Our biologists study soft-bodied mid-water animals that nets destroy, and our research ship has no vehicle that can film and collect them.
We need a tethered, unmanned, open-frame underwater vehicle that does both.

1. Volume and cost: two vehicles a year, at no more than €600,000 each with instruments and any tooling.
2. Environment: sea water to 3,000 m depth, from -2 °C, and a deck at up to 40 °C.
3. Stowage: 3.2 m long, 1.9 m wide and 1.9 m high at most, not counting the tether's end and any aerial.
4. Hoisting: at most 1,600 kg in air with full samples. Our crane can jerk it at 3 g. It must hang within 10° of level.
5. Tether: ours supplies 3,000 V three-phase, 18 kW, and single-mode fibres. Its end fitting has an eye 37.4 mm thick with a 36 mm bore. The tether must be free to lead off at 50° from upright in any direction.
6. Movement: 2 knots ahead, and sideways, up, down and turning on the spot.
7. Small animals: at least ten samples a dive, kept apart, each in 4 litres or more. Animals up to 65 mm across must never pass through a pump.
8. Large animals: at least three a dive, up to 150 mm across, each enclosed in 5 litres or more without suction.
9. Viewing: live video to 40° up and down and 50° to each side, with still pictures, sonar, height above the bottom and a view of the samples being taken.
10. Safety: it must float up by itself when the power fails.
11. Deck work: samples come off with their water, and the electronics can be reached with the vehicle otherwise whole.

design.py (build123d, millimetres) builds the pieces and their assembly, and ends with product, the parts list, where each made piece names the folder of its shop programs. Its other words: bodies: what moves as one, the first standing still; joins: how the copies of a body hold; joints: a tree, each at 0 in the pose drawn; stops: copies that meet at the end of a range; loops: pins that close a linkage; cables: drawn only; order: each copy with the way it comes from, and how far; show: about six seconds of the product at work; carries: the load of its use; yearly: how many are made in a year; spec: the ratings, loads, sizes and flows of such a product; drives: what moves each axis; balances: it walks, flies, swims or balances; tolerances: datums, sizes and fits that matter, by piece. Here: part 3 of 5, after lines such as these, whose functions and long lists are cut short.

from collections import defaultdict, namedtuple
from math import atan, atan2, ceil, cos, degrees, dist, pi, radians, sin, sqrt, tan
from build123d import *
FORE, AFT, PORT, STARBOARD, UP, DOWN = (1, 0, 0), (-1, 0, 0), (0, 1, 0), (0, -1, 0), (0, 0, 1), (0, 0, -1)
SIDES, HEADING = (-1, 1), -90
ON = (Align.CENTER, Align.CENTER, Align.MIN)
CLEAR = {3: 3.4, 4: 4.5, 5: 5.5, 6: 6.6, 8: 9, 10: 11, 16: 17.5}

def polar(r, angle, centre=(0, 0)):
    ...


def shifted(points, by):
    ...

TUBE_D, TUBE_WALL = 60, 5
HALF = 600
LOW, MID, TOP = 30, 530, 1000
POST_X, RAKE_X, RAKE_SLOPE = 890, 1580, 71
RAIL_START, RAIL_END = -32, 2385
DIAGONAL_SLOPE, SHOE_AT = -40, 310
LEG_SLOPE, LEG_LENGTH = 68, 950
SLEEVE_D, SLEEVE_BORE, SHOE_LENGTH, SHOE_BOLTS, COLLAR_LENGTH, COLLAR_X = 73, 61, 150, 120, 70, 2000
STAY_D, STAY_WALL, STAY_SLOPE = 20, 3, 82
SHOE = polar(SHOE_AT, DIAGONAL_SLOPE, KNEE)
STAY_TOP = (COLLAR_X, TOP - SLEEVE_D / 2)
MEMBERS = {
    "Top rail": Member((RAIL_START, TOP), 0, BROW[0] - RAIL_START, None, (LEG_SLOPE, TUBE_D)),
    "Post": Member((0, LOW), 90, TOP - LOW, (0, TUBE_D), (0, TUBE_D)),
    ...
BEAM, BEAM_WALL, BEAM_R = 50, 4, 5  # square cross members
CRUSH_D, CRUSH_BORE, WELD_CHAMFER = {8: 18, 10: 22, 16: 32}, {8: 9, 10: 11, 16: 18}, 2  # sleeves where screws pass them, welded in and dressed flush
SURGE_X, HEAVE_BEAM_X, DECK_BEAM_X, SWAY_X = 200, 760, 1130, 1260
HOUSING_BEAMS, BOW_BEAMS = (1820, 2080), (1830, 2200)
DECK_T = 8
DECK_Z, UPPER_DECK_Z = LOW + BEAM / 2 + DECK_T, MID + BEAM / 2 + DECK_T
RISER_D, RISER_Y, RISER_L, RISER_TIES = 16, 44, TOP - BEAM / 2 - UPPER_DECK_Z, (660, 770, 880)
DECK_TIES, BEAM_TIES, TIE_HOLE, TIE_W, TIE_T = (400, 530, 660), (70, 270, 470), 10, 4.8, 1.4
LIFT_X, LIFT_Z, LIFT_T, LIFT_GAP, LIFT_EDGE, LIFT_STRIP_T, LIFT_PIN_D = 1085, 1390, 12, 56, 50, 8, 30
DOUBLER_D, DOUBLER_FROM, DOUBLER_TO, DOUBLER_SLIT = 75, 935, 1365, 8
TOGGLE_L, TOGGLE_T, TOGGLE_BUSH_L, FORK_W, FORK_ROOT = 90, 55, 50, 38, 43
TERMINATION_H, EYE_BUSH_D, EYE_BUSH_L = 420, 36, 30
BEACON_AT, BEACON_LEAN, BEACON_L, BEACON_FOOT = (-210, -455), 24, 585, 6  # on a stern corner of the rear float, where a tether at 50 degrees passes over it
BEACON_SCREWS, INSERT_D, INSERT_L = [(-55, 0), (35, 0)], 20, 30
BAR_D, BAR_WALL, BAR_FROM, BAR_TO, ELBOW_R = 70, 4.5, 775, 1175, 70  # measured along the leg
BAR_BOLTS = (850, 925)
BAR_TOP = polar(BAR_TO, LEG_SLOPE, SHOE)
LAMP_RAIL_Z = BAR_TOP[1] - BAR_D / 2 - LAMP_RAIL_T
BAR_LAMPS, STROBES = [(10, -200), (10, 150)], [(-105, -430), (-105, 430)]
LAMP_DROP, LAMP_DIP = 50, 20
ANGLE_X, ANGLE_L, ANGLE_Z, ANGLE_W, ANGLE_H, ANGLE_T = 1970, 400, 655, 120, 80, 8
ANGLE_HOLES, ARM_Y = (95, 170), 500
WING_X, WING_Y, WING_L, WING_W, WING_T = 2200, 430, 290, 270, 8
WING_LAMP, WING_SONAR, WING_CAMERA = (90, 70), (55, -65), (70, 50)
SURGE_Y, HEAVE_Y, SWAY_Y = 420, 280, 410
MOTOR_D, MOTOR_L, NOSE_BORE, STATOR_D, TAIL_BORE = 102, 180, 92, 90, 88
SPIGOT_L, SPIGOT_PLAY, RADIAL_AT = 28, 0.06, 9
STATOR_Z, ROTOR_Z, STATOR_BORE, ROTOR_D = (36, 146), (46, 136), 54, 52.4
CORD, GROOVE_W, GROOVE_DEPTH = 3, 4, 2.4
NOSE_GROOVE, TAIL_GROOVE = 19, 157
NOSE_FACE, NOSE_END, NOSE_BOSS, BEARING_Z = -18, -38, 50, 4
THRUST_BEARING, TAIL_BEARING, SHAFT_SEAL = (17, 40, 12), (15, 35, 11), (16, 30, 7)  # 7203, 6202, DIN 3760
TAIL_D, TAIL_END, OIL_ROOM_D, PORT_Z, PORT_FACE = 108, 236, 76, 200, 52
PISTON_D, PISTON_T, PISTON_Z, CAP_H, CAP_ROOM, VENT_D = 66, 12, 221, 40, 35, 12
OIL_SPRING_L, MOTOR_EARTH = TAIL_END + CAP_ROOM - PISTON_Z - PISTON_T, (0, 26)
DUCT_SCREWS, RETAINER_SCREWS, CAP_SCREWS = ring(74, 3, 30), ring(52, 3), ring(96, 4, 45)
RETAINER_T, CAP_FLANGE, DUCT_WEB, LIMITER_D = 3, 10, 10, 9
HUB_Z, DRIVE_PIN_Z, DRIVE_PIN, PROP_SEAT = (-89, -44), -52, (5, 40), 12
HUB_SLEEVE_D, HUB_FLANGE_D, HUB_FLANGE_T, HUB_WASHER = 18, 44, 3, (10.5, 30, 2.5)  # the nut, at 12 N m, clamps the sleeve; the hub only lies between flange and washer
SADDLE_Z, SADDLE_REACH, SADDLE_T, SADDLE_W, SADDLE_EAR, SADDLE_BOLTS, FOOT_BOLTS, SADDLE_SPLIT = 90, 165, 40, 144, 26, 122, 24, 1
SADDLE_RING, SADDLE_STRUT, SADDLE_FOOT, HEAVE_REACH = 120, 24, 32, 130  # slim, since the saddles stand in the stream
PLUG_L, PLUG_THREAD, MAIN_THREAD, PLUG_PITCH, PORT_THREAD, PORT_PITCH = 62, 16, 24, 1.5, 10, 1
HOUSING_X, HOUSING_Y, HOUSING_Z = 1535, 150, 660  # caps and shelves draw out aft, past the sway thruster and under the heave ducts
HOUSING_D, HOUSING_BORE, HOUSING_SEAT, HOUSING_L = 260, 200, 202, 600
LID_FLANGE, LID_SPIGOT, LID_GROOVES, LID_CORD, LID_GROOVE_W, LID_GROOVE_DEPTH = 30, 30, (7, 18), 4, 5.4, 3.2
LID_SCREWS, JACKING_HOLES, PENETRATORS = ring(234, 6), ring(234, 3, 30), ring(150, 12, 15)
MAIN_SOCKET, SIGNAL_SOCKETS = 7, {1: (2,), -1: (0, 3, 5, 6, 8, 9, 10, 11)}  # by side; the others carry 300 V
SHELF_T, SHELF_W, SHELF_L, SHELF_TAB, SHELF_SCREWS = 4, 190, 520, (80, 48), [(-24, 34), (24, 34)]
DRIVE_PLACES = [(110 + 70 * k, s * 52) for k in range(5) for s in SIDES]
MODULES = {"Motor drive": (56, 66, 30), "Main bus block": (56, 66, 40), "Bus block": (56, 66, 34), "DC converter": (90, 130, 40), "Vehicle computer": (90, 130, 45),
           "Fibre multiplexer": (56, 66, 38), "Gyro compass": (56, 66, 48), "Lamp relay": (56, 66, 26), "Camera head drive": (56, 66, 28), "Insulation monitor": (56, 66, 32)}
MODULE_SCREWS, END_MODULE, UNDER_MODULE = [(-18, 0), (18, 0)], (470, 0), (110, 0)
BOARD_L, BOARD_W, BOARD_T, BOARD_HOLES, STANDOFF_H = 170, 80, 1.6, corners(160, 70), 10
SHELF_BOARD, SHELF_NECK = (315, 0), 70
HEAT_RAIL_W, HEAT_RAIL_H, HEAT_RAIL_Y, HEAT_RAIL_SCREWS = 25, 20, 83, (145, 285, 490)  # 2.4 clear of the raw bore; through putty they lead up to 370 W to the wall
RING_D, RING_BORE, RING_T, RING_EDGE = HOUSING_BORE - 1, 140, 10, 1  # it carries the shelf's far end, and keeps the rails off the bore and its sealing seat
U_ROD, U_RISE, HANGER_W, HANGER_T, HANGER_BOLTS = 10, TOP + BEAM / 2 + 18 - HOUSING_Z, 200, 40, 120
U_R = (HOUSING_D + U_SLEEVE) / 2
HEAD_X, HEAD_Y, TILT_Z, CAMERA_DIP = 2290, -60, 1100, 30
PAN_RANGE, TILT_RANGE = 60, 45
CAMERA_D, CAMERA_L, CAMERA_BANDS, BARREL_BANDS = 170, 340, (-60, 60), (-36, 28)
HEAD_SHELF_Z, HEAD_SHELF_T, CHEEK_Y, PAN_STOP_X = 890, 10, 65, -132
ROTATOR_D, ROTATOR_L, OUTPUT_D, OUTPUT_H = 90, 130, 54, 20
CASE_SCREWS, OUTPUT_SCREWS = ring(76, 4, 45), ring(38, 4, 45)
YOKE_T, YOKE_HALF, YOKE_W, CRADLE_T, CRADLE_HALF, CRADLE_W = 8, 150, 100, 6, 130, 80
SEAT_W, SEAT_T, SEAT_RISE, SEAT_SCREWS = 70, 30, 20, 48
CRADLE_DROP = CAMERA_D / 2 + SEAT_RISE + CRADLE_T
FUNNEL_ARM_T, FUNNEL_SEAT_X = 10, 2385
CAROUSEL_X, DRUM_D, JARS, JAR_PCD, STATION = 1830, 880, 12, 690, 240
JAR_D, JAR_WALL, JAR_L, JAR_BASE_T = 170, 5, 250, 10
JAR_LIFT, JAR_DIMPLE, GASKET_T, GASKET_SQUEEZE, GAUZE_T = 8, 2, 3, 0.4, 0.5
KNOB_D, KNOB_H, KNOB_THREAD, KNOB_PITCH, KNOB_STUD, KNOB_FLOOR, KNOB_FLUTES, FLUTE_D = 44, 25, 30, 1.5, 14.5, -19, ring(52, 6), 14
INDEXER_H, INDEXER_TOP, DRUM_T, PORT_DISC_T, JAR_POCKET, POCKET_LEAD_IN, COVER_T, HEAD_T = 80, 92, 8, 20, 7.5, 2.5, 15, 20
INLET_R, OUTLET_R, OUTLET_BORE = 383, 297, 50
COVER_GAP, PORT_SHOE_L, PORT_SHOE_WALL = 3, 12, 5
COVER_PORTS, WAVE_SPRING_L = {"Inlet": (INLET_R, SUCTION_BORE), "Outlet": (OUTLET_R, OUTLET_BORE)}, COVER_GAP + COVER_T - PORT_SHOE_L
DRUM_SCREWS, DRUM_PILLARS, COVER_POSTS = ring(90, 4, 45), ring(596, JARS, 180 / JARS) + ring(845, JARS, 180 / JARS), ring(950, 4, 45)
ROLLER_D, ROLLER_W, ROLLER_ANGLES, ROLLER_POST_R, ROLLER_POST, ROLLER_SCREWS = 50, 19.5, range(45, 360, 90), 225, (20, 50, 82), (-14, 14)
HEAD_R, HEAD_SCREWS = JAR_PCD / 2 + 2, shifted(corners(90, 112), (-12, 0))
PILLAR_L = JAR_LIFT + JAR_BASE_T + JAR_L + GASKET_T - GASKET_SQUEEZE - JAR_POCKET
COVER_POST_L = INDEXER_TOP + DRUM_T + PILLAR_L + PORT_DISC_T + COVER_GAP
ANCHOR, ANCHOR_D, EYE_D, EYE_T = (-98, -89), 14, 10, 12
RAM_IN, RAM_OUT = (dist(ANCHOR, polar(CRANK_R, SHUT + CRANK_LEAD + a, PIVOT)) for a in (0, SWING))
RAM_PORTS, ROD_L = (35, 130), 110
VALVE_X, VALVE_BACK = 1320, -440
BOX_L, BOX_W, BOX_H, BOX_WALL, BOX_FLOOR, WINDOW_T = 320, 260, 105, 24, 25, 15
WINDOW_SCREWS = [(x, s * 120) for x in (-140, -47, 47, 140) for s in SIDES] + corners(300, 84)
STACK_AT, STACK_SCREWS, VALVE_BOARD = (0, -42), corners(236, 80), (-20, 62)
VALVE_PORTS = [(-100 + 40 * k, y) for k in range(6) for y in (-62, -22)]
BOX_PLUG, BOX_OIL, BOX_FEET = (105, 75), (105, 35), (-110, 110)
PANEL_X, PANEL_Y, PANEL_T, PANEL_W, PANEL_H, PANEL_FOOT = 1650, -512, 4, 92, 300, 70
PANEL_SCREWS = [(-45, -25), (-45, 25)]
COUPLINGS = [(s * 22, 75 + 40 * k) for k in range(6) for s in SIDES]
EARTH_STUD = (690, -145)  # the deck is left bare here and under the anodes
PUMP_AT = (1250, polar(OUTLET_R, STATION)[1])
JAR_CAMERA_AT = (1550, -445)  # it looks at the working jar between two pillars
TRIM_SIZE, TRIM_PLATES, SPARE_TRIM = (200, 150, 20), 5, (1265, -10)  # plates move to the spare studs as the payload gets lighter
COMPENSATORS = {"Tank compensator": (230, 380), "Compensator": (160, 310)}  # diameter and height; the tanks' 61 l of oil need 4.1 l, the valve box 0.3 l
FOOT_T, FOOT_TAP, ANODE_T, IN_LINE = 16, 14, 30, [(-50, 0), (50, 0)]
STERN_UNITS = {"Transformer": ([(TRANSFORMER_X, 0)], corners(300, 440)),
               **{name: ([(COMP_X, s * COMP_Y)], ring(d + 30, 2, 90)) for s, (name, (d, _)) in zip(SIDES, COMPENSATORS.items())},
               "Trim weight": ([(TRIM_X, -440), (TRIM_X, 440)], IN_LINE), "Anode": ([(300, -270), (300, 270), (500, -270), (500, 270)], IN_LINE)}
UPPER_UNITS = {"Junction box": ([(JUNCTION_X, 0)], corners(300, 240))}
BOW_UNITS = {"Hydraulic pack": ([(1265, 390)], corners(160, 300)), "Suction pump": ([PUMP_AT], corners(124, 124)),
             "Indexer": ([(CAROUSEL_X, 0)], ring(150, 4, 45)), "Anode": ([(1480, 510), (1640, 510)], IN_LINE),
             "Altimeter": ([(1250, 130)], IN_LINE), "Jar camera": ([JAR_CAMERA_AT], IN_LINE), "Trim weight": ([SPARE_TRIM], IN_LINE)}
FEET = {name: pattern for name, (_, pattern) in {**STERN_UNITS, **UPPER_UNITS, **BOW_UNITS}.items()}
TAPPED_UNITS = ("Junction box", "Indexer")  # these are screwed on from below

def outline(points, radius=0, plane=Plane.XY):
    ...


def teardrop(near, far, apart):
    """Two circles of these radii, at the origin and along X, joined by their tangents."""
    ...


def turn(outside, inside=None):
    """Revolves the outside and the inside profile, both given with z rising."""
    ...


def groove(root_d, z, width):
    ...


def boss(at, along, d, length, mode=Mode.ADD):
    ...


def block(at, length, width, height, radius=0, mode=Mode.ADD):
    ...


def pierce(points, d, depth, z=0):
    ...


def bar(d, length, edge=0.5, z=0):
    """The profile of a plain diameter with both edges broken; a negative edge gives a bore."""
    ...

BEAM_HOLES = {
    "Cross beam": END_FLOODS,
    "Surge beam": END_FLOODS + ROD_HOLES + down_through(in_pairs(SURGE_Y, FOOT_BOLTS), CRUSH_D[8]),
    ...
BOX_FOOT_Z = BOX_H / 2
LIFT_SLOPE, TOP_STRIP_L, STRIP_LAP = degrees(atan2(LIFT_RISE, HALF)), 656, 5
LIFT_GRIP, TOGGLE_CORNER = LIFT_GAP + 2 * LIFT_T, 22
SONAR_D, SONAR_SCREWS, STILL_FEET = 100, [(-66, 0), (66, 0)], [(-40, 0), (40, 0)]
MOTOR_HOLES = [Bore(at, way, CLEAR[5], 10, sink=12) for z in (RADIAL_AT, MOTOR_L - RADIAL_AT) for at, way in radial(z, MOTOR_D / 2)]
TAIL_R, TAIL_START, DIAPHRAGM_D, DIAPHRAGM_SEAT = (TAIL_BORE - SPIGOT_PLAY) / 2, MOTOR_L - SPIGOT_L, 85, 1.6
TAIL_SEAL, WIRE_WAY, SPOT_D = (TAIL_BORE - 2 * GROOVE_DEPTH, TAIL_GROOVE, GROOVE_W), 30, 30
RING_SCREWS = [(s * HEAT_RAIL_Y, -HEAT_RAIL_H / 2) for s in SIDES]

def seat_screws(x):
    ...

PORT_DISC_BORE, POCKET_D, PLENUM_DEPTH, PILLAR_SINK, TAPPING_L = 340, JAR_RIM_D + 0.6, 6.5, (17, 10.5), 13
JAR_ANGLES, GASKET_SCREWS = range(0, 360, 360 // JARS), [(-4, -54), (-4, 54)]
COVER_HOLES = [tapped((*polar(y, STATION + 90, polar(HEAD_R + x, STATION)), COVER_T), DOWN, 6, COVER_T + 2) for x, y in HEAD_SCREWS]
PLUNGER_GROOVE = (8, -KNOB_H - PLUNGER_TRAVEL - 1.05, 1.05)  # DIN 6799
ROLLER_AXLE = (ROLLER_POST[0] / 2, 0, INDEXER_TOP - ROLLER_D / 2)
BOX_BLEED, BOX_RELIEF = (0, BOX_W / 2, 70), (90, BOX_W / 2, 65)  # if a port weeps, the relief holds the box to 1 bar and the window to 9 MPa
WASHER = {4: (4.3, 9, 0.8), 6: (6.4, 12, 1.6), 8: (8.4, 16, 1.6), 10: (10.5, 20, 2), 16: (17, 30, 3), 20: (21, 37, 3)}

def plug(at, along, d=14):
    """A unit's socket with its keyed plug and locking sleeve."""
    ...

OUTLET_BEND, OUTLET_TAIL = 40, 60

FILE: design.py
def make_glass(d, rise):
    with BuildPart() as glass:
        with BuildSketch(Plane.XZ):
            with BuildLine():
                Polyline((0, 8 + rise), (0, 0), (d / 2, 0), (d / 2, 8))
                TangentArc((0, 8 + rise), (d / 2, 8), tangent=(1, 0))
            make_face()
        revolve(axis=Axis.Z)
    return glass.part


CAMERA_PLUG = -132


def make_video_camera():
    r, end = CAMERA_D / 2, CAMERA_L / 2
    with BuildPart() as camera:
        rear, front = CAMERA_BANDS[0] - SEAT_T / 2 - 0.5, CAMERA_BANDS[1] + SEAT_T / 2 + 0.5  # shoulders that keep it between its seats
        turn([(r - 6, -end), (r + 4, 10 - end), (r + 4, rear), (r, rear), (r, front), (r + 4, front), (r + 4, end - 5), (r + 1, end)],
             [(0, -end), (0, end - 40), (66, end - 40), (66, end - 30), (r - 5, end)])
        for z in (-110, 110):
            groove(CAMERA_D + 4, z, 3)
        plug((2 - r, 0, CAMERA_PLUG), AFT)
    return camera.part


STILL_Z = 68


def make_still_camera():
    with BuildPart() as camera:
        turn([(48, -80), (55, -73), (55, 50), (62, 55), (62, 100), (56, 106)], [(0, -80), (0, 96), (46, 96), (46, 106)])
        block((STILL_Z - 10, 0, -52), 20, 30, 104)
        for z, y in STILL_FEET:
            boss((STILL_Z, y, z), AFT, 8, 14, Mode.SUBTRACT)
        plug((-20, 0, -80), DOWN)
    return camera.part


JAR_CAMERA_H = 225


def make_jar_camera():
    head, aim = Vector(0, 0, JAR_CAMERA_H), (Vector(polar(JAR_PCD / 2, STATION, (CAROUSEL_X, 0))) - Vector(JAR_CAMERA_AT)).normalized()
    with BuildPart() as camera:
        boss((0, 0, 0), UP, 20, JAR_CAMERA_H)
        boss(head - aim * 55, aim, 44, 70)
        boss(head + aim * 15, aim, 56, 12)  # its ring of lamps
        boss(head + aim * 24, aim, 30, 3, Mode.SUBTRACT)
        plug((0, 0, JAR_CAMERA_H + 18), UP)
        block((0, 0, 0), 124, 36, FOOT_T, 10)
        feet("Jar camera")
    return camera.part


def make_pan_stop():
    with BuildPart() as buffer:
        turn([(4, -23), (4, 0), (10, 0), (10, 16), (8, 18)])
    return buffer.part


def make_rail_plug(wall, head):
    with BuildPart() as stopper:
        bore = TUBE_D / 2 - wall
        ribs = [p for z in (-18, -12, -6) for p in ((bore - 1, z), (bore + 0.6, z + 3), (bore + 0.6, z + 5), (bore - 1, z + 5))]
        turn([*ribs, (bore - 1, 0), (head / 2, 0), (head / 2, 3), (head / 2 - 2, 5)], [(bore - 4, -18), (bore - 4, 1), (6, 1), (6, 5)])
    return stopper.part


def feet(name, t=FOOT_T):
    pierce(FEET[name], *((8, FOOT_TAP) if name in TAPPED_UNITS else (10, t)))


def foot_bars(name):
    """A bar across the unit under each pair of its feet."""
    for x, y in FEET[name]:
        if y > 0:
            block((x, 0, 0), 36, 2 * y + 30, FOOT_T, 8)
    feet(name)


def make_sonar():
    with BuildPart() as sonar:
        turn([(36, -125), (SONAR_D / 2, -112), (SONAR_D / 2, 130), (SONAR_D / 2 - 6, 136)])
        groove(SONAR_D - 5, -60, 4)
        block((0, 0, 0), 154, 40, FOOT_T, 10)
        pierce(SONAR_SCREWS, 8, FOOT_TAP)
        plug((0, 0, 136), UP)
    return sonar.part


def make_altimeter():
    with BuildPart() as altimeter:
        turn([(26, -30), (26, 0), (34, 0), (34, 140)])
        block((0, 0, 0), 124, 36, FOOT_T, 10)
        feet("Altimeter")
        plug((0, 0, 140), UP)
    return altimeter.part


def make_beacon():
    lean = (-sin(radians(BEACON_LEAN)), 0, cos(radians(BEACON_LEAN)))
    with BuildPart() as beacon:
        block((-10, 0, 0), 120, 44, BEACON_FOOT, 12)
        boss((0, 0, 3), UP, 40, 50)
        boss((0, 0, 42), lean, 26, BEACON_L)
        pierce(BEACON_SCREWS, CLEAR[8], BEACON_FOOT)
    return beacon.part


def make_tether_termination():
    with BuildPart() as termination:
        turn([(17, 62), (38, 72), (38, 190), (30, 200), (15, TERMINATION_H)])
        block((0, 0, 0), 70, FORK_W - 0.6, 75)
        boss((0, 0.3 - FORK_W / 2, 0), PORT, 70, FORK_W - 0.6)
        boss((0, -FORK_W, 0), PORT, EYE_BUSH_D, 2 * FORK_W, Mode.SUBTRACT)
        boss((-30, 0, 110), AFT, 26, 25)
    return termination.part


def tank(length, width, height):
    block((0, 0, 0), length, width, height - 24, 20)
    block((0, 0, height - 24), length + 24, width + 24, 24, 28)


TRANSFORMER_OIL = 200


def make_transformer():
    with BuildPart() as transformer:
        tank(460, 370, 360)
        for k in range(-4, 5):
            block((45 * k, 0, 40), 8, 400, 270)
        foot_bars("Transformer")
        for y, d in ((-60, 14), (60, 22)):
            plug((230, y, 290), FORE, d)
        boss((TRANSFORMER_OIL, -185, 322), STARBOARD, 12, 30)
        boss((230, -130, 290), FORE, 10, 15)
    return transformer.part


def make_junction_box():
    with BuildPart() as box:
        tank(360, 300, 200)
        feet("Junction box")
        for y, z in ((0, 130), (-60, 60), (60, 60)):
            plug((180, y, z), FORE)
        boss((120, -150, 140), STARBOARD, 12, 20)
        boss((180, -110, 130), FORE, 10, 15)
    return box.part


def make_compensator(name):
    d, height = COMPENSATORS[name]
    r, waist = d / 2 - 12, height / 2
    with BuildPart() as compensator:
        turn([(r + 7, 0), (r + 7, 30), (r, 32), (r, waist - 5), (d / 2, waist - 3), (d / 2, waist + 25), (r, waist + 27), (r, height - 40), (r - 18, height - 20),
              (8, height - 20), (8, height)])
        foot_bars(name)
    return compensator.part


def make_trim_weight():
    with BuildPart() as weight:
        block((0, 0, 0), *TRIM_SIZE, 12)
        feet("Trim weight", TRIM_SIZE[2])
    return weight.part


def make_anode():
    with BuildPart() as anode:
        with BuildSketch():
            SlotOverall(150, 55)
        extrude(amount=ANODE_T, taper=10)
        feet("Anode", ANODE_T)
    return anode.part


def make_hydraulic_pack():
    with BuildPart() as pack:
        tank(240, 250, 170)
        boss((0, 30, 170), UP, 140, 190)
        block((0, -85, 170), 160, 60, 60, 5)
        for x in (-40, 40):
            boss((x, -115, 205), STARBOARD, 12, 25)
        plug((0, 30, 360), UP)
        foot_bars("Hydraulic pack")
    return pack.part


PUMP_H = 260


def make_suction_pump():
    with BuildPart() as pump:
        block((0, 0, 0), 148, 148, FOOT_T, 10)
        turn([(52, 16), (52, 160), (74, 165), (74, 230), (30, 236), (30, PUMP_H)])
        boss((0, 40, 198), AFT, 60, 120)
        pierce([(0, 0)], OUTLET_BORE, 80, PUMP_H - 80)
        pierce([(0, 0)], 134, 52, 172)
        boss((0, 40, 198), AFT, OUTLET_BORE, 120, Mode.SUBTRACT)
        plug((0, 50, 90), PORT)
        feet("Suction pump")
    return pump.part


def make_indexer():
    with BuildPart() as case:
        Cylinder(92, INDEXER_H, align=ON)
        boss((-95, -100, 40), PORT, 50, 200)
        for s in SIDES:
            boss((-110, s * 70, 40), AFT, 12, 30)
        pierce([(0, 0)], 110.2, 30, INDEXER_H - 30)
        feet("Indexer")
    return case.part


def make_indexer_table():
    with BuildPart() as table:
        turn([(55, INDEXER_H - 30), (55, INDEXER_TOP), (20, INDEXER_TOP), (20, INDEXER_TOP + 5), (19, INDEXER_TOP + 6)])
        pierce(DRUM_SCREWS, 8, FOOT_TAP, INDEXER_TOP - FOOT_TAP)
    return table.part


def make_rotator():
    with BuildPart() as case:
        turn(bar(ROTATOR_D, ROTATOR_L, 1.5, -ROTATOR_L))
        pierce([(0, 0)], OUTPUT_D + 0.1, 30, -30)
        pierce(CASE_SCREWS, 6, 12, -12)
        plug((0, 0, -ROTATOR_L), DOWN)
    return case.part


def make_rotator_output():
    with BuildPart() as output:
        turn(bar(OUTPUT_D, 30 + OUTPUT_H, 1, -30))
        pierce(OUTPUT_SCREWS, 6, 13, OUTPUT_H - 13)
    return output.part


def make_lid_cylinder():
    with BuildPart() as barrel:
        block((3, 0, -EYE_T / 2), 32, 24, EYE_T, 6)
        boss((16, 0, 0), FORE, 25, 134)
        for x in RAM_PORTS:
            boss((x, 0, 0), STARBOARD, 12, 28)
        pierce([(0, 0)], ANCHOR_D, EYE_T, -EYE_T / 2)
        boss((RAM_IN - ROD_L - 12, 0, 0), FORE, 16.1, RAM_OUT - RAM_IN + 12, Mode.SUBTRACT)
        boss((100, 0, 0), FORE, 8.1, 60, Mode.SUBTRACT)
    return barrel.part


def make_lid_piston():
    with BuildPart() as rod:
        Cylinder(11, EYE_T)
        boss((0, 0, 0), AFT, 8, ROD_L)
        boss((-ROD_L, 0, 0), AFT, 16, 12)
        pierce([(0, 0)], EYE_D + 0.04, EYE_T, -EYE_T / 2)
    return rod.part


# Disc springs under the worm's head keep the funnel's band tight while the neck shrinks with cold and depth
WORM_DROP, WORM_SPRING_D, WORM_SPRING_END, WORM_HEAD_AF, WORM_HEAD_L = 6, 9, 36, 7, 5


def make_band(d, plate_t, sprung=False):
    """A worm-drive band round a barrel, its seat and the plate under it."""
    drop, r = d / 2 + SEAT_RISE + plate_t, d / 2
    reach = dist((0, 0), (SEAT_W / 2, drop))
    touch = degrees(atan2(-drop, SEAT_W / 2) + atan2(sqrt(reach ** 2 - r ** 2), r))
    with BuildPart() as band:
        with BuildSketch(Plane.YZ) as loop:
            with BuildLine():
                ThreePointArc(polar(r, touch), (0, r), polar(r, 180 - touch))
                Polyline(polar(r, 180 - touch), (-SEAT_W / 2, -drop), (SEAT_W / 2, -drop), polar(r, touch))
            inside = make_face()
            offset(amount=0.8)
            add(inside, mode=Mode.SUBTRACT)
        extrude(amount=7, both=True)
        block((0, 0, -drop - 11), 14, 26, 10.5, 3)
        if sprung:
            boss((0, 0, -drop - WORM_DROP), STARBOARD, WORM_SPRING_D, WORM_SPRING_END)
            with BuildSketch(Plane.XZ.offset(WORM_SPRING_END)), Locations((0, -drop - WORM_DROP)):
                RegularPolygon(WORM_HEAD_AF / 2, 6, major_radius=False)
            extrude(amount=WORM_HEAD_L)
    return band.part


def make_barrel_band():
    with BuildPart() as band:
        boss((-6, 0, 0), FORE, CAMERA_D + 1.6, 12)
        block((0, -CAMERA_D / 2 - 4.5, -13), 12, 10, 26, 3)
        boss((-6, 0, 0), FORE, CAMERA_D, 12, Mode.SUBTRACT)
    return band.part


def make_cable_tie(tube, bundle, apart, width):
    outside, inside = (teardrop(tube / 2 + t, bundle / 2 + t, apart) for t in (TIE_T, 0))
    with BuildPart() as tie:
        extrude(outside, width, dir=UP)
        block((apart + bundle / 2 + 0.45 * width, 0, -1), 0.9 * width, 1.3 * width, width + 2, 1)
        extrude(inside, 10, both=True, mode=Mode.SUBTRACT)
    return tie.part


def make_flat_tie(width, thick, bundle_w, bundle_h):
    """A tie round a member of this section, and round the leads that lie side by side on its face at y = 0."""
    half = [(width / 2, -thick), (width / 2, 0), (bundle_w / 2, bundle_h)]
    inside = outline(half + [(-x, y) for x, y in half[::-1]])
    with BuildPart() as tie:
        with BuildSketch():
            add(inside)
            offset(amount=TIE_T)
        extrude(amount=TIE_W / 2, both=True)
        block((0, -thick - 0.45 * TIE_W, -TIE_W / 2 - 1), 1.3 * TIE_W, 0.9 * TIE_W, TIE_W + 2, 1)
        extrude(inside, TIE_W, both=True, mode=Mode.SUBTRACT)
    return tie.part


def make_clip(root, d, t, mouth):
    with BuildPart() as clip:
        Cylinder(d / 2, t, align=ON)
        pierce([(0, 0)], root, t)
        block((d / 2, 0, 0), d, mouth, t, mode=Mode.SUBTRACT)
    return clip.part


def make_module(name):
    length, width, height = MODULES[name]
    with BuildPart() as module:
        block((0, 0, 0), length, width, height - 8, 3)
        block((0, 0, height - 8), length - 20, 14, 8)
        pierce(MODULE_SCREWS, 4, 8)
    return module.part

def make_valve_stack():
    with BuildPart() as stack:
        block((0, 0, 0), 252, 100, 10, 4)
        for k in range(6):
            block((-92.5 + 37 * k, 0, 10), 35, 44, 40, 2)
            boss((-92.5 + 37 * k, -52, 32), PORT, 30, 104)
        pierce(STACK_SCREWS, CLEAR[6], 10)
        pierce([(x - STACK_AT[0], y - STACK_AT[1]) for x, y in VALVE_PORTS], 5, 8)
    return stack.part


# ======== Layout, in the order of assembly
AT, BODIES = defaultdict(list), defaultdict(list, frame=[])
JOINS, JOINTS, STOPS, LOOPS, DRIVES, CABLES = [], [], [], [], [], []
LOCKED = ("Screw M4x10", "Sunk screw M5x16", "Screw M5x20", "Screw M6x16", "Screw M6x20", "Screw M8x20", "Screw M8x25", "Screw M8x45", "Screw M8x70", "Nut M10",
          "Bolt M8x40", "Bolt M8x55", "Bolt M8x130")  # short, on what shakes, or set as studs


def facing(at, z, x=None):
    return Plane(at, x_dir=x, z_dir=z).location


def stood(v):
    """A point or direction of the vehicle, as the vehicle stands."""
    return Vector(v).rotate(Axis.Z, HEADING)


def joint(name, kind, on, moves, at, axis, **more):
    JOINTS.append({"name": name, "type": kind, "on": on, "moves": moves, "at": stood(at), "axis": stood(axis), **more})


def join(how, copy, *others):
    JOINS.extend([copy, other, how] for other in others)
    return copy


class Bench:
    """A sub-assembly with a frame of its own: it places copies and keeps the order in which they go together."""

    def __init__(self, name, place=Location(), body="frame"):
        self.name, self.place, self.body, self.steps = name, place, body, []

    def point(self, *at):
        return (self.place * Pos(*at)).position

    def way(self, along):
        return self.point(*along) - self.place.position

    def step(self, copies, way, travel):
        how = ({"in_place": way} if isinstance(way, str) else {"path": [stood(self.way(w)) for w in way]} if isinstance(way, list)
               else {"from": stood(self.way(way)), "travel": travel})
        self.steps.append({"put": copies, **(how if self.steps else {})})

    def copy(self, piece, at, body=None):
        piece += ", thread lock" * (piece in LOCKED)
        AT[piece].append(Rot(0, 0, HEADING) * self.place * at)
        name = f"{piece}-{len(AT[piece])}"
        BODIES[body or self.body].append(name)
        return name

    def put(self, piece, at=Location(), way=UP, travel=400, body=None):
        name = self.copy(piece, at, body)
        self.step([name], way, travel)
        return name

    def unit(self, parts, way=UP, travel=400):
        names = [self.copy(*part) for part in parts]
        self.step(names, way, travel)
        return names

    def aside(self, name, at=Location(), body=None):
        return Bench(f"{self.name} {name}", self.place * at, body or self.body)

    def fit(self, group, way=UP, travel=400):
        self.steps.append({"group": group.name, "steps": group.steps})
        self.step(["@" + group.name], way, travel)

    def screw(self, piece, at, out, washer=None, body=None, via=None):
        """A screw, bolt or nut that bears at this place, with its head toward out; in a narrow place it comes from the side, by the moves in via."""
        at = Vector(at)
        way = lambda travel: ([Vector(out) * travel, *via] if via else out, travel)
        if washer:
            self.put(f"Washer M{washer}", facing(at, out), *way(35), body)
            at += Vector(out) * WASHER[washer][2]
        length = piece.rpartition("x")[2]
        return self.put(piece, facing(at, out), *way(int(length) + 5 if length.isdigit() else 35), body)

    def bolt(self, size, length, at, out, grip):
        self.screw(f"Bolt M{size}x{length}", at, out)
        self.screw(f"Lock nut M{size}", Vector(at) - Vector(out) * grip, -Vector(out), size)


def lead(d, points, finish="black rubber", bodies=("frame",), bend=3.6):
    """A cable or hose along these corners, each rounded to so many diameters; bodies carry its points from the start on."""
    p = [Vector(q) for q in points]
    ways = [(b - a).normalized() for a, b in zip(p, p[1:])]
    cuts = [0, *[bend * d * tan(radians(u.get_angle(v)) / 2) for u, v in zip(ways, ways[1:])], 0]
    room = [min(1, (b - a).length / max(u + v, 1)) for a, b, u, v in zip(p, p[1:], cuts, cuts[1:])]
    run = [(p[0], ways[0])]
    for k in range(1, len(p) - 1):
        cut = cuts[k] * min(room[k - 1], room[k])
        run += [(p[k] - ways[k - 1] * cut, ways[k - 1]), (p[k] + ways[k] * cut, ways[k])]
    run = [run[0], *[b for a, b in zip(run, run[1:]) if (b[0] - a[0]).length > 1 and (b[0] - p[-1]).length > 1], (p[-1], ways[-1])]
    CABLES.append({"d": d, "finish": finish, "through": [[bodies[min(k, len(bodies) - 1)], stood(at), stood(way)] for k, (at, way) in enumerate(run)]})


rov = Bench("ROV")
OUT = 3000  # a move that takes anything clear of the vehicle


# ---- Welded frame (TIG). The bolts through its round tubes work as shear pins, and their lock nuts are only snug.
def sloped(start, slope):
    return Pos(start[0], 0, start[1]) * Rot(0, -slope, 0)


def side_frame(s):
    side = Bench("port side" if s > 0 else "starboard side", Pos(0, s * HALF, 0))
    lay = lambda name: sloped(*MEMBERS[name][:2])
    bottom = side.put("Bottom rail", Pos(0, 0, LOW))
    stern = join("weld", side.put("Post", lay("Post")), bottom)
    aft = join("weld", side.put("Aft mid rail", lay("Aft mid rail"), FORE), stern)
    post = join("weld", side.put("Post", Pos(POST_X, 0, 0) * lay("Post"), (1, 0, 1)), bottom, aft)
    fore = join("weld", side.put("Fore mid rail", lay("Fore mid rail"), FORE), post)
    raked = join("weld", side.put("Raked post", lay("Raked post"), (1, 0, 1)), bottom, fore)
    bow = side.aside("diagonal")
    diagonal = join("weld", bow.put("Bow diagonal", lay("Bow diagonal")), bottom, raked)
    shoe = bow.put("Leg shoe", sloped(SHOE, DIAGONAL_SLOPE), (cos(radians(DIAGONAL_SLOPE)), 0, sin(radians(DIAGONAL_SLOPE))), 650)
    for k in SIDES:
        under = Plane(sloped(SHOE, DIAGONAL_SLOPE) * Pos(k * SHOE_BOLTS / 2, 0, -SLEEVE_D / 2))
        bow.bolt(10, 90, under.origin, -under.z_dir, SLEEVE_D)
    side.fit(bow, (1, 0, 1))
    rail = side.aside("top rail")
    top = join("weld", rail.put("Top rail", lay("Top rail")), stern, post, raked)
    doubler = join("weld", rail.put("Rail doubler", Pos(0, 0, TOP) * Rot(90 * s, 0, 0), AFT, 1500), top)
    side.fit(rail)
    collar = side.put("Rail collar", Pos(COLLAR_X, 0, TOP), FORE)
    side.bolt(10, 90, (COLLAR_X, s * SLEEVE_D / 2, TOP), (0, s, 0), SLEEVE_D)
    join("weld", side.put("Bow stay", sloped(STAY_TOP, STAY_SLOPE + 180), (0, s, 0)), collar, diagonal)
    leg = join("weld", side.put("Light bar leg", lay("Light bar leg"), (4, 0, 1)), shoe, top)
    join("weld", side.put("Side angle", Pos(ANGLE_X, -s * TUBE_D / 2, ANGLE_Z) * Rot(0, 0, 90 + 90 * s), (0, -s, 0)), raked, leg)
    return side, {LOW: bottom, MID: aft, TOP: top, "doubler": doubler}


def sleeved(piece, at, holes, way, travel):
    """A square tube with its crush sleeves welded in."""
    bench = Bench(f"{piece.lower()} {len(AT[piece]) + 1} with sleeves", at)
    tube = bench.put(piece)
    for size, d in CRUSH_D.items():
        for h in holes:
            if h.d == d:
                join("weld", bench.put(f"Crush sleeve M{size}", facing(h.at, h.along), -Vector(h.along), 2 * BEAM), tube)
    if len(bench.steps) > 1:
        rov.fit(bench, way, travel)
    else:
        rov.step([tube], way, travel)
    return tube


(starboard, starboard_rails), (port, port_rails) = side_frame(-1), side_frame(1)
rov.steps += starboard.steps
BEAMS, doublers = {}, (starboard_rails["doubler"], port_rails["doubler"])
for piece, x, z in [("Cross beam", SURGE_X, LOW), ("Cross beam", HEAVE_BEAM_X, LOW), ("Cross beam", DECK_BEAM_X, LOW), *[("Cross beam", x, LOW) for x in BOW_BEAMS],
                    ("Surge beam", SURGE_X, MID), ("Cross beam", HEAVE_BEAM_X, MID), ("Surge beam", SURGE_X, TOP), ("Heave beam", HEAVE_BEAM_X, TOP),
                    ("Sway beam", SWAY_X, TOP), *[("Housing beam", x, TOP) for x in HOUSING_BEAMS]]:
    BEAMS[x, z] = join("weld", sleeved(piece, Pos(x, 0, z), BEAM_HOLES[piece], PORT, 400), *(doublers if x == SWAY_X else (starboard_rails[z], port_rails[z])))
top_rails = starboard_rails[TOP], port_rails[TOP]
lift_plates = [join("weld", rov.put("Lift plate", facing((x, 0, TOP), FORE, PORT), PORT), *doublers) for x in (LIFT_X - LIFT_GRIP / 2, LIFT_X + LIFT_GAP / 2)]
rov.fit(port, PORT)
join("weld", rov.put("Lift bottom strip", Pos(LIFT_X, 0, TOP - DOUBLER_D / 2 - LIFT_STRIP_T), [(0, 0, -30), (0, OUT, 0)]), *lift_plates, *doublers)
for s, rail in zip(SIDES, doublers):
    on_rail = Pos(LIFT_X, s * HALF, TOP) * Rot(0, 0, 90 + 90 * s) * Rot(LIFT_SLOPE, 0, 0) * Pos(0, 0, DOUBLER_D / 2)
    join("weld", rov.put("Lift top strip", on_rail, travel=600), *lift_plates, rail)
join("weld", rov.put("Stern deck", Pos(0, 0, DECK_Z - DECK_T), [(0, 0, 30), (-OUT, 0, 0)]), BEAMS[SURGE_X, LOW], BEAMS[HEAVE_BEAM_X, LOW])
upper_deck = join("weld", rov.put("Upper deck", Pos(0, 0, UPPER_DECK_Z - DECK_T), [(0, 0, 30), (-OUT, 0, 0)]), BEAMS[SURGE_X, MID], BEAMS[HEAVE_BEAM_X, MID])
tray = join("weld", rov.put("Cable tray", Pos(0, 0, UPPER_DECK_Z) * Rot(180, 0, 0), FORE, OUT), BEAMS[HEAVE_BEAM_X, MID], upper_deck)
risers = [join("weld", rov.put("Cable riser", Pos(HEAVE_BEAM_X, s * RISER_Y, UPPER_DECK_Z), [(-150, 0, 0), (0, 0, OUT)]), upper_deck, BEAMS[HEAVE_BEAM_X, TOP]) for s in SIDES]
join("weld", rov.put("Bow deck", Pos(0, 0, DECK_Z - DECK_T), [(0, 0, 30), (OUT, 0, 0)]), *[BEAMS[x, LOW] for x in (DECK_BEAM_X, *BOW_BEAMS)])
brow_beam, WING_Z = BEAMS[HOUSING_BEAMS[1], TOP], TOP - BEAM / 2
for at in (Pos(WING_X, WING_Y, WING_Z - WING_T), Pos(WING_X, -WING_Y, WING_Z) * Rot(180, 0, 0)):
    join("weld", rov.put("Wing shelf", at, [(0, 0, -20), (OUT, 0, 0)]), brow_beam)
cheeks = [join("weld", rov.put("Head cheek", facing((HEAD_X, HEAD_Y + s * CHEEK_Y + HEAD_SHELF_T / 2, HEAD_SHELF_Z), STARBOARD, FORE), FORE), brow_beam) for s in SIDES]
join("weld", rov.put("Head shelf", Pos(HEAD_X, HEAD_Y, HEAD_SHELF_Z)), *cheeks)

hoop = Bench("light bar")
bar_top = hoop.put("Light bar top", Pos(BAR_TOP[0], 0, BAR_TOP[1]) * Rot(0, 0, 90))
LEG_WAY = Vector(cos(radians(LEG_SLOPE)), 0, sin(radians(LEG_SLOPE)))
on_leg = lambda s, along: Vector(SHOE[0], s * HALF, SHOE[1]) + LEG_WAY * along
for s in SIDES:
    corner = join("weld", hoop.put("Weld elbow", facing(on_leg(s, BAR_TO - ELBOW_R), LEG_WAY, (0, -s, 0)), (0, s, 0)), bar_top)
    join("weld", hoop.put("Light bar side", Pos(0, s * HALF, 0) * sloped(SHOE, LEG_SLOPE), -LEG_WAY), corner)
lamp_rail = join("weld", hoop.put("Lamp rail", Pos(BAR_TOP[0], 0, LAMP_RAIL_Z), DOWN), bar_top)
for x, y in BAR_LAMPS:
    join("weld", hoop.put("Lamp post", Pos(BAR_TOP[0] + x, y, LAMP_RAIL_Z - LAMP_DROP), DOWN), lamp_rail)
rov.fit(hoop, LEG_WAY)
for s in SIDES:
    for along in BAR_BOLTS:
        rov.bolt(10, 90, on_leg(s, along) + (0, s * BAR_D / 2, 0), (0, s, 0), BAR_D)
    for x, z, out in ((RAIL_START, TOP, AFT), (RAIL_START, LOW, AFT), (RAIL_END, LOW, FORE)):
        join("press", rov.put("Top rail plug" if z == TOP else "Rail plug", facing((x, s * HALF, z), out), out), (port_rails if s > 0 else starboard_rails)[z])


# ---- Electronics housings: drives to port, controls to starboard
def housing(s, main, under, modules):
    can = Bench("drive housing" if s > 0 else "control housing", facing((HOUSING_X, s * HOUSING_Y, HOUSING_Z), FORE, PORT))
    tube = can.put("Pressure housing")
    for piece, at, out in (("Connector cap", Location(), DOWN), ("Blank cap", Pos(0, 0, HOUSING_L) * Rot(180, 0, 0), UP)):
        cap = can.aside(piece.lower(), at)
        cap.put(piece)
        for z in LID_GROOVES:
            cap.put("Cap seal", Pos(0, 0, z + LID_GROOVE_W / 2))
        if piece == "Blank cap":
            cap.screw("Port plug" if s > 0 else "Depth gauge", (0, 0, -LID_FLANGE), DOWN)
        else:
            for k, p in enumerate(PENETRATORS):
                cap.screw(main if k == MAIN_SOCKET else "Signal connector" if k in SIGNAL_SOCKETS[s] else "Connector", (*p, -LID_FLANGE), DOWN)
            cap.screw("Screw M6x16", (0, 0, -LID_FLANGE), DOWN, 6)  # for the earth wire
            shelf = cap.aside("shelf", facing((0, 0, LID_SPIGOT), PORT, UP))
            shelf.put("Electronics shelf")
            rails = [shelf.put("Heat rail", Pos(0, k * HEAT_RAIL_Y, -HEAT_RAIL_H / 2), DOWN) for k in SIDES]
            for p in [(x, k * HEAT_RAIL_Y) for x in HEAT_RAIL_SCREWS for k in SIDES]:
                shelf.screw("Screw M4x10", (*p, SHELF_T), UP)
            shelf.put(under, Pos(*UNDER_MODULE, 0) * Rot(180, 0, 0), DOWN)
            for p in shifted(MODULE_SCREWS, UNDER_MODULE):
                shelf.screw("Screw M4x10", (*p, SHELF_T), UP)
            for module, p in modules:
                shelf.put(module, Pos(*p, SHELF_T))
                for q in shifted(MODULE_SCREWS, p):
                    shelf.screw("Screw M4x10", (*q, 0), DOWN)
            if s < 0:
                for p in shifted(BOARD_HOLES, SHELF_BOARD):
                    shelf.put("Standoff", Pos(*p, SHELF_T))
                    shelf.screw("Screw M3x8", (*p, 0), DOWN)
                shelf.put("Switch board", Pos(*SHELF_BOARD, SHELF_T + STANDOFF_H))
                for p in shifted(BOARD_HOLES, SHELF_BOARD):
                    shelf.screw("Screw M3x6", (*p, SHELF_T + STANDOFF_H + BOARD_T), UP)
            shelf.put("Shelf ring", facing((SHELF_L, 0, 0), FORE, PORT), FORE)
            for p in RING_SCREWS:
                shelf.screw("Screw M5x20", (SHELF_L + RING_T, *p), FORE)
            cap.fit(shelf)
            for p in SHELF_SCREWS:
                cap.screw("Screw M6x16", (*p, LID_SPIGOT + SHELF_T), UP)
        can.fit(cap, out, 700)
        for p in LID_SCREWS:
            can.screw("Screw M8x45", (at * Pos(*p, -LID_FLANGE)).position, out)
        if piece == "Connector cap":  # the putty is injected from the open end; it only clings, so the shelf still pulls out
            for k, rail in zip(SIDES, rails):
                join("glue", can.put("Heat putty", facing((0, 0, LID_SPIGOT + (SHELF_L + SHELF_NECK) / 2), PORT, (0, 0, k)), "poured"), rail)
    for x in HOUSING_BEAMS:
        join("glue", can.put("Saddle liner", Pos(0, 0, x - HOUSING_X), PORT), tube)
        rov.put("Housing saddle", facing((x, s * HOUSING_Y, HOUSING_Z), FORE, PORT), [(0, 0, -230), (OUT, 0, 0)])
        for k in SIDES:
            rov.screw("Screw M8x70", (x, s * HOUSING_Y + k * HANGER_BOLTS / 2, TOP + BEAM / 2), UP)
    rov.fit(can, [(0, 0, -5), (OUT, 0, 0)])
    for x in HOUSING_BEAMS:
        strap = can.aside(f"strap at {x}", Pos(0, 0, x - HOUSING_X))
        rod = strap.put("Housing strap")
        strap.steps.append({"put": [strap.copy("Strap sleeve", Location())], "along": rod})
        rov.fit(strap, DOWN)
        for k in SIDES:
            rov.screw("Lock nut M10", (x, s * HOUSING_Y + k * U_R, TOP + BEAM / 2), UP, 10)
    return can, shelf


drive_can, drive_shelf = housing(1, "Power inlet", "Insulation monitor",
                                 [("Main bus block", DRIVE_PLACES[0]), *[("Motor drive", p) for p in DRIVE_PLACES[1:]], ("DC converter", END_MODULE)])
control_can, control_shelf = housing(-1, "Optical penetrator", "Camera head drive",
                                     [*zip(("Fibre multiplexer", "Lamp relay", "Gyro compass", "Bus block"), DRIVE_PLACES), ("Vehicle computer", END_MODULE)])


# ---- Units on the decks
def from_below(points, z=DECK_Z, screw="Screw M8x20"):
    for x, y in points:
        rov.screw(screw, (x, y, z - DECK_T), DOWN, via=[(0, 0, -60), (0, OUT, 0)] if z > DECK_Z else None)


def on_studs(piece, at, out):
    t, count, stud = {"Trim weight": (TRIM_SIZE[2], 0 if at == SPARE_TRIM else TRIM_PLATES, 130), "Anode": (ANODE_T, 1, 55)}.get(piece, (FOOT_T, 1, 40))
    points = shifted(FEET[piece], at)
    from_below(points, screw=f"Bolt M8x{stud}")
    for k in range(count):
        rov.put(piece, Pos(*at, DECK_Z + k * t), [(0, 0, 150 if piece == "Altimeter" else stud - k * t), (out, 0, 0)])
    for p in points if count else []:
        rov.screw("Lock nut M8", (*p, DECK_Z + count * t), UP, 8, via=[(0, 0, 75 if piece == "Suction pump" else 375 - count * t), (out, 0, 0)])


for units, z, out in ((STERN_UNITS, DECK_Z, -OUT), (UPPER_UNITS, UPPER_DECK_Z, -OUT), (BOW_UNITS, DECK_Z, OUT)):
    for piece, (places, pattern) in units.items():
        for at in places:
            if piece in TAPPED_UNITS:
                rov.unit([(piece, Pos(*at, z))] + [("Indexer table", Pos(*at, z), "carousel")] * (piece == "Indexer"), [(0, 0, 40), (out, 0, 0)])
                from_below(shifted(pattern, at), z)
            else:
                on_studs(piece, at, out)
from_below([EARTH_STUD], UPPER_DECK_Z, "Bolt M8x25")
rov.screw("Lock nut M8", (*EARTH_STUD, UPPER_DECK_Z), UP, 8)
join("clamp", rov.put("Hose coupler", Pos(*PUMP_AT, DECK_Z + PUMP_H), [(0, 0, 60), (0, -OUT, 0)]), "Suction pump-1")

# ---- Suction carousel
for k, a in enumerate(ROLLER_ANGLES, 1):  # with full jars on deck, rollers and shoes take about 17 of the indexer's 30 N m
    stand, wheel = Bench(f"roller stand {k}", Pos(*polar(ROLLER_POST_R, a, (CAROUSEL_X, 0)), DECK_Z) * Rot(0, 0, a)), f"roller {k}"
    stand.put("Roller post")
    stand.put("Drum roller", facing(ROLLER_AXLE, FORE) * Pos(0, 0, 0.25), FORE, body=wheel)
    stand.put("Roller axle", facing(ROLLER_AXLE, FORE), FORE)
    rov.fit(stand, [(0, 0, 120), (OUT, 0, 0)])
    from_below([tuple(stand.point(0, y, 0))[:2] for y in ROLLER_SCREWS])
    joint(wheel, "hinge", "frame", wheel, stand.point(*ROLLER_AXLE) + stand.way(FORE) * ROLLER_W / 2, stand.way(FORE))
drum = Bench("drum", Pos(CAROUSEL_X, 0, DECK_Z + INDEXER_TOP), "carousel")
drum.put("Drum plate")
for p in DRUM_PILLARS:
    drum.put("Drum pillar", Pos(*p, DRUM_T))
    drum.screw("Screw M8x20", (*p, 0), DOWN)
ports = drum.aside("ports", Pos(0, 0, DRUM_T + PILLAR_L))
ports.put("Port disc")
for a in JAR_ANGLES:
    under = Rot(0, 0, a) * Pos(JAR_PCD / 2, 0, JAR_POCKET - GASKET_T)
    join("glue", ports.put("Jar gasket", under, DOWN), ports.put("Strainer", under * Pos(0, 0, -GAUZE_T), DOWN))
    for p in GASKET_SCREWS:
        ports.screw("Gasket screw", (under * Pos(*p, 0)).position, DOWN)
drum.fit(ports)
for p in DRUM_PILLARS:
    drum.screw("Screw M8x25", (*p, DRUM_T + PILLAR_L + PORT_DISC_T - PILLAR_SINK[1]), UP, 8)
for k, a in enumerate(JAR_ANGLES, 1):
    p = polar(JAR_PCD / 2, a)
    jar = drum.aside(f"jar {k}", Pos(*p, DRUM_T + JAR_LIFT))
    join("glue", jar.put("Jar base"), jar.put("Jar tube", Pos(0, 0, JAR_BASE_T)))
    drum.fit(jar, [(0, 0, 0.5 - JAR_LIFT), (*polar(300, a), 0)])
    jack = drum.aside(f"knob {k}", Pos(*p, 0))
    jack.put("Jar knob")
    jack.put("Jar spring", Pos(0, 0, KNOB_FLOOR))
    plunger = jack.put("Jar plunger")
    join("snap", jack.put("Plunger clip", Pos(0, 0, PLUNGER_GROOVE[1]), AFT, 60), plunger)
    drum.fit(jack, DOWN, 40)
rov.fit(drum, [(0, 0, 42), (OUT, 0, 0)])
for p in DRUM_SCREWS:
    rov.put("Screw M8x20", Pos(drum.point(*p, DRUM_T)), [(0, 0, 330), (OUT, 0, 0)], body="carousel")
COVER_Z = DECK_Z + COVER_POST_L
for p in shifted(COVER_POSTS, (CAROUSEL_X, 0)):
    rov.put("Cover post", Pos(*p, DECK_Z), [(0, 0, 400), (OUT, 0, 0)] if p[0] < CAROUSEL_X else FORE, OUT)
    from_below([p])
cover = Bench("cover", Pos(CAROUSEL_X, 0, COVER_Z))
cover.put("Carousel cover")
suction_head = cover.put("Suction head", Pos(*polar(HEAD_R, STATION), COVER_T) * Rot(0, 0, STATION))
for h in COVER_HOLES:
    cover.screw("Screw M6x35", (*h.at[:2], COVER_T + HEAD_T), UP, 6)
for name, (at, _) in COVER_PORTS.items():
    cover.put(name + " spring", Pos(*polar(at, STATION), COVER_T - WAVE_SPRING_L), DOWN)
    cover.put(name + " shoe", Pos(*polar(at, STATION), -COVER_GAP), DOWN)
outlet = join("glue", cover.put("Outlet elbow", Pos(*polar(OUTLET_R, STATION), COVER_T + HEAD_T) * Rot(0, 0, 180)), suction_head)
OUTLET_END = Vector(*polar(OUTLET_R, STATION), COVER_T + HEAD_T) + (-OUTLET_BEND - OUTLET_TAIL, 0, OUTLET_BEND)
join("clamp", cover.put("Hose coupler", facing(OUTLET_END, AFT, STARBOARD), AFT), outlet)
rov.fit(cover, [(0, 0, 5), (0, -30, 0), (OUT, 0, 0)])
for p in COVER_POSTS:
    rov.screw("Screw M8x35", cover.point(*p, COVER_T), UP, 8)
joint("carousel", "hinge", "frame", "carousel", drum.point(0, 0, 0), UP)
DRIVES.append({"joint": "carousel", "by": ["Indexer-1", "Indexer table-1"], "rated": 30, "peak": 40, "speed": 10, "brake": True})

# ---- Valve pack and coupling panel
valves = Bench("valve pack", facing((VALVE_X, VALVE_BACK, DECK_Z + BOX_W / 2), STARBOARD, FORE))
valves.put("Valve box")
valves.put("Valve stack", Pos(*STACK_AT, BOX_FLOOR))
for p in shifted(STACK_SCREWS, STACK_AT):
    valves.screw("Screw M6x20", (*p, BOX_FLOOR + 10), UP)
for p in shifted(BOARD_HOLES, VALVE_BOARD):
    valves.put("Stud standoff", Pos(*p, BOX_FLOOR))
valves.put("Switch board", Pos(*VALVE_BOARD, BOX_FLOOR + STANDOFF_H))
for p in shifted(BOARD_HOLES, VALVE_BOARD):
    valves.screw("Screw M3x6", (*p, BOX_FLOOR + STANDOFF_H + BOARD_T), UP)
for p in [*VALVE_PORTS, BOX_OIL]:
    valves.screw("Hose fitting", (*p, 0), DOWN)
valves.screw("Signal connector", (*BOX_PLUG, 0), DOWN)
valves.screw("Port plug", BOX_BLEED, PORT)
valves.screw("Relief valve", BOX_RELIEF, PORT)
valves.put("Window seal", Pos(0, 0, BOX_H - GROOVE_DEPTH + CORD / 2))
valves.put("Valve window", Pos(0, 0, BOX_H))
for p in WINDOW_SCREWS:
    valves.screw("Screw M6x30", (*p, BOX_H + WINDOW_T), UP, 6)
rov.fit(valves, [(0, 0, 10), (0, -OUT, 0)])
for x in BOX_FEET:
    rov.screw("Screw M8x20", (VALVE_X + x, VALVE_BACK - BOX_FOOT_Z, DECK_Z - DECK_T), DOWN, 8)
panel = Bench("coupling panel", Pos(PANEL_X, PANEL_Y, DECK_Z))
panel.put("Coupling panel")
for y, z in COUPLINGS:
    panel.put("Quick coupling", facing((0, y, z), FORE), FORE)
    panel.screw("Panel nut", (-PANEL_T, y, z), AFT)
rov.fit(panel, [(0, 0, 10), (170, 0, 0), (0, -OUT, 0)])
for p in PANEL_SCREWS:
    rov.bolt(8, 25, panel.point(*p, PANEL_T), UP, PANEL_T + DECK_T)


# ---- Thrusters
def thruster(name, foot, toward_foot, tail_way, plug_turn, hand, way_in, saddle="Thruster saddle", reach=SADDLE_REACH):
    """One thruster with its saddle, whose foot stands at this place on a beam. Gives the end of its plug."""
    toward_foot, tail_way = Vector(toward_foot), Vector(tail_way)
    mount = facing(Vector(foot) - toward_foot * reach - tail_way * SADDLE_Z, tail_way, toward_foot.cross(tail_way))
    t, spins = Bench(name + " thruster", mount * Rot(0, 0, plug_turn)), name + " propeller"
    tube = t.put("Motor housing")
    stator = join("glue", t.put("Stator", Pos(0, 0, STATOR_Z[0]), DOWN), tube)

    spindle = t.aside("spindle", body=spins)
    shaft = spindle.put("Motor shaft")
    for z in (BEARING_Z + THRUST_BEARING[2], BEARING_Z):
        inner, _ = spindle.unit([("Thrust bearing inner", Pos(0, 0, z)), ("Thrust bearing outer", Pos(0, 0, z), "frame")], DOWN)
        join("press", inner, shaft)
    spindle.put("Bearing nut", facing((0, 0, BEARING_Z), DOWN), DOWN)
    front = t.aside("nose")
    nose = front.put("Motor nose")
    front.put("Nose seal", Pos(0, 0, NOSE_GROOVE + GROOVE_W / 2))
    front.fit(spindle)
    front.put("Bearing retainer", Pos(0, 0, SPIGOT_L))
    for p in RETAINER_SCREWS:
        front.screw("Screw M4x10", (*p, SPIGOT_L + RETAINER_T), UP)
    join("press", front.put("Shaft seal", Pos(0, 0, NOSE_END + 1), DOWN), nose)
    rotor = join("glue", front.put("Rotor", Pos(0, 0, ROTOR_Z[0]), body=spins), shaft)
    inner, _ = front.unit([("Tail bearing inner", Pos(0, 0, TAIL_START), spins), ("Tail bearing outer", Pos(0, 0, TAIL_START))])
    join("press", inner, shaft)
    t.fit(front, DOWN)

    back = t.aside("tail")
    back.put("Motor tail")
    back.put("Tail seal", Pos(0, 0, TAIL_GROOVE + GROOVE_W / 2), DOWN)
    back.screw("Connector", (PORT_FACE, 0, PORT_Z), FORE)
    back.screw("Fill valve", (-PORT_FACE, 0, PORT_Z), AFT)  # the air is pumped out here, and the oil in against the spring
    back.screw("Screw M4x10", (*MOTOR_EARTH, MOTOR_L), UP, 4, via=[(0, 0, 100)])  # for the earth core, on bare metal
    t.fit(back)
    for h in MOTOR_HOLES:
        t.screw("Sunk screw M5x16", Vector(h.at) + Vector(h.along) * 0.4, -Vector(h.along))
    t.put("Diaphragm", Pos(0, 0, TAIL_END - DIAPHRAGM_SEAT))
    t.put("Oil piston", Pos(0, 0, PISTON_Z))
    t.put("Oil spring", Pos(0, 0, PISTON_Z + PISTON_T))
    t.put("Tail cap", Pos(0, 0, TAIL_END))
    for p in CAP_SCREWS:
        t.screw("Screw M5x20", (*p, TAIL_END + CAP_FLANGE), UP)
    t.put("Duct", way=DOWN)
    for p in DUCT_SCREWS:
        t.put("Duct sleeve", Pos(*p, NOSE_FACE - DUCT_WEB), DOWN)
        t.screw("Screw M6x20", (*p, NOSE_FACE - DUCT_WEB), DOWN, 6)
    t.put("Hub sleeve", way=DOWN, body=spins)
    join("press", t.put("Drive pin", facing((-DRIVE_PIN[1] / 2, 0, DRIVE_PIN_Z), FORE), FORE, 45, spins), shaft)
    t.put("Right propeller" if hand > 0 else "Left propeller", way=DOWN, body=spins)
    t.put("Hub washer", facing((0, 0, HUB_Z[0]), DOWN), DOWN, body=spins)
    t.screw("Lock nut M10", (0, 0, HUB_Z[0] - HUB_WASHER[2]), DOWN, body=spins)

    across, up = Pos(0, 0, SADDLE_Z) * Rot(0, 0, -plug_turn), Vector(*polar(1, 90 - plug_turn))
    join("clamp", tube, t.put(saddle, across, up), t.put("Saddle cap", across, -up))
    for s in SIDES:
        t.screw("Screw M8x45", (across * Pos(s * SADDLE_BOLTS / 2, -SADDLE_EAR, 0)).position, -up)
    rov.fit(t, way_in)
    for s in SIDES:
        rov.screw("Screw M8x70", (mount * Pos(s * FOOT_BOLTS / 2, reach + BEAM, SADDLE_Z)).position, toward_foot)
    joint(name, "hinge", "frame", spins, t.point(0, 0, BEARING_Z), tail_way * hand)
    DRIVES.append({"joint": name, "by": [stator, rotor], "rated": 8, "peak": 16, "speed": 10800})
    lead(4, [t.point(WIRE_WAY, 0, STATOR_Z[1]), t.point(WIRE_WAY, 0, MOTOR_L - 6), t.point(18, 0, PORT_Z), t.point(PORT_FACE - 14, 0, PORT_Z)], "red plastic", bend=3.1)
    lead(2.5, [t.point(*MOTOR_EARTH, MOTOR_L + 4.8), t.point(*MOTOR_EARTH, PORT_Z), t.point(20, 4, PORT_Z), t.point(PORT_FACE - 14, 4, PORT_Z)], "green-yellow plastic")
    return t.point(PORT_FACE + PLUG_L, 0, PORT_Z)


THRUSTER_PLUGS = {}
for s, side in zip(SIDES, ("starboard", "port")):
    THRUSTER_PLUGS["heave", s] = thruster(f"{side} heave", (HEAVE_BEAM_X + BEAM / 2, s * HEAVE_Y, TOP), AFT, UP, 90 + 90 * s, s,
                                          [(20, 0, 0), (0, 0, -260), (330, 0, 0), (0, 0, 25), (0, s * OUT, 0)], "Heave saddle", HEAVE_REACH)
    for z, tier in ((MID, "lower"), (TOP, "upper")):
        THRUSTER_PLUGS[z, s] = thruster(f"{side} {tier} surge", (SURGE_X, s * SURGE_Y, z - BEAM / 2), UP, FORE, 90 + 90 * s, s, [(0, 0, -3), (-OUT, 0, 0)])
THRUSTER_PLUGS["sway"] = thruster("sway", (SWAY_X, SWAY_Y, TOP - BEAM / 2), UP, STARBOARD, 270, 1, [(0, 0, -20), (0, OUT, 0)])

# ---- Camera head
PAN_AT = Pos(HEAD_X, HEAD_Y, HEAD_SHELF_Z)
pan_drive = rov.unit([("Rotator", PAN_AT), ("Rotator output", PAN_AT, "pan yoke")], [(0, 0, -90), (OUT, 0, 0)])
for p in shifted(CASE_SCREWS, (HEAD_X, HEAD_Y)):
    rov.screw("Screw M6x20", (*p, HEAD_SHELF_Z + HEAD_SHELF_T), UP)
rov.screw("Pan stop", (HEAD_X + PAN_STOP_X, HEAD_Y, HEAD_SHELF_Z + HEAD_SHELF_T), UP)
rov.screw("Lock nut M8", (HEAD_X + PAN_STOP_X, HEAD_Y, HEAD_SHELF_Z), DOWN, 8, via=[(60, 0, 0), (0, 0, -160), (0, OUT, 0)])
rov.put("Pan yoke", Pos(0, 0, OUTPUT_H) * PAN_AT, [(0, 0, 10), (OUT, 0, 0)], body="pan yoke")
for p in shifted(OUTPUT_SCREWS, (HEAD_X, HEAD_Y)):
    rov.screw("Screw M6x16", (*p, HEAD_SHELF_Z + OUTPUT_H + YOKE_T), UP, body="pan yoke")
yoke = Bench("yoke", Pos(HEAD_X, HEAD_Y, TILT_Z), "pan yoke")
head = Bench("head", yoke.place * Rot(0, CAMERA_DIP, 0), "camera")
yoke.steps = head.steps = rov.steps
TILT_AT = facing((0, YOKE_HALF, 0), STARBOARD, FORE)
tilt_drive = yoke.unit([("Rotator", TILT_AT), ("Rotator output", Rot(0, CAMERA_DIP, 0) * TILT_AT, "camera")], [(0, 30, 0), (OUT, 0, 0)])
for x, z in CASE_SCREWS:
    yoke.screw("Screw M6x16", (x, YOKE_HALF - YOKE_T, z), STARBOARD)
yoke.put("Tilt bush", facing((0, YOKE_T - YOKE_HALF, 0), PORT), [(0, 30, 0), (OUT, 0, 0)])
cradle = head.aside("cradle", Pos(0, 0, -CRADLE_DROP))
cradle.put("Camera cradle")
for x in CAMERA_BANDS:
    cradle.put("Camera seat", Pos(x, 0, CRADLE_T))
    for p in seat_screws(x):
        cradle.screw("Screw M6x20", (*p, 0), DOWN)

head.fit(cradle, (cos(radians(CAMERA_DIP)), 0, sin(radians(CAMERA_DIP))))
for x, z in OUTPUT_SCREWS:
    head.screw("Screw M6x16", (x, CRADLE_HALF - CRADLE_T, z), STARBOARD)
head.put("Tilt pivot", facing((0, -CRADLE_HALF, 0), STARBOARD), STARBOARD, 60)
head.screw("Nut M10", (0, CRADLE_T - CRADLE_HALF, 0), PORT)
video, _ = head.unit([("Video camera", Rot(0, 90, 0)), ("Video port", Rot(0, 90, 0) * Pos(0, 0, CAMERA_L / 2 - 40))], [(0, 0, 10), (500, 0, 0)])
for x in CAMERA_BANDS:
    join("clamp", head.put("Camera band", Pos(x - 7, 0, 0), "opened"), video, "Camera cradle-1")
for x in BARREL_BANDS:
    join("clamp", head.put("Barrel band", Pos(x, 0, 0), "opened"), video)
joint("pan", "hinge", "frame", "pan yoke", PAN_AT.position, UP, range=[-PAN_RANGE, PAN_RANGE])
joint("tilt", "hinge", "pan yoke", "camera", yoke.point(0, 0, 0), STARBOARD, range=[CAMERA_DIP - TILT_RANGE, CAMERA_DIP + TILT_RANGE])
DRIVES += [{"joint": name, "by": by, "rated": 40, "peak": 50, "speed": 12, "brake": True} for name, by in (("pan", pan_drive), ("tilt", tilt_drive))]

STILL_AT, SONAR_AT = Vector(WING_X + WING_CAMERA[0], -WING_Y - WING_CAMERA[1], WING_Z), Vector(WING_X + WING_SONAR[0], WING_Y + WING_SONAR[1], WING_Z)
still = Pos(STILL_AT) * Pos(0, 0, STILL_Z) * Rot(0, 90, 0)
rov.unit([("Still camera", still), ("Still port", still * Pos(0, 0, 96))], FORE)
rov.put("Sonar", Pos(SONAR_AT), [(0, 0, 135), (OUT, 0, 0)])
for at, pattern in ((STILL_AT, STILL_FEET), (SONAR_AT, SONAR_SCREWS)):
    for p in pattern:
        rov.screw("Screw M8x20", at + (*p, -WING_T), DOWN)

# ---- Funnel
intake = Bench("intake", Pos(FUNNEL_SEAT_X, -ARM_Y, ANGLE_Z + ANGLE_T))
intake.put("Funnel arm")
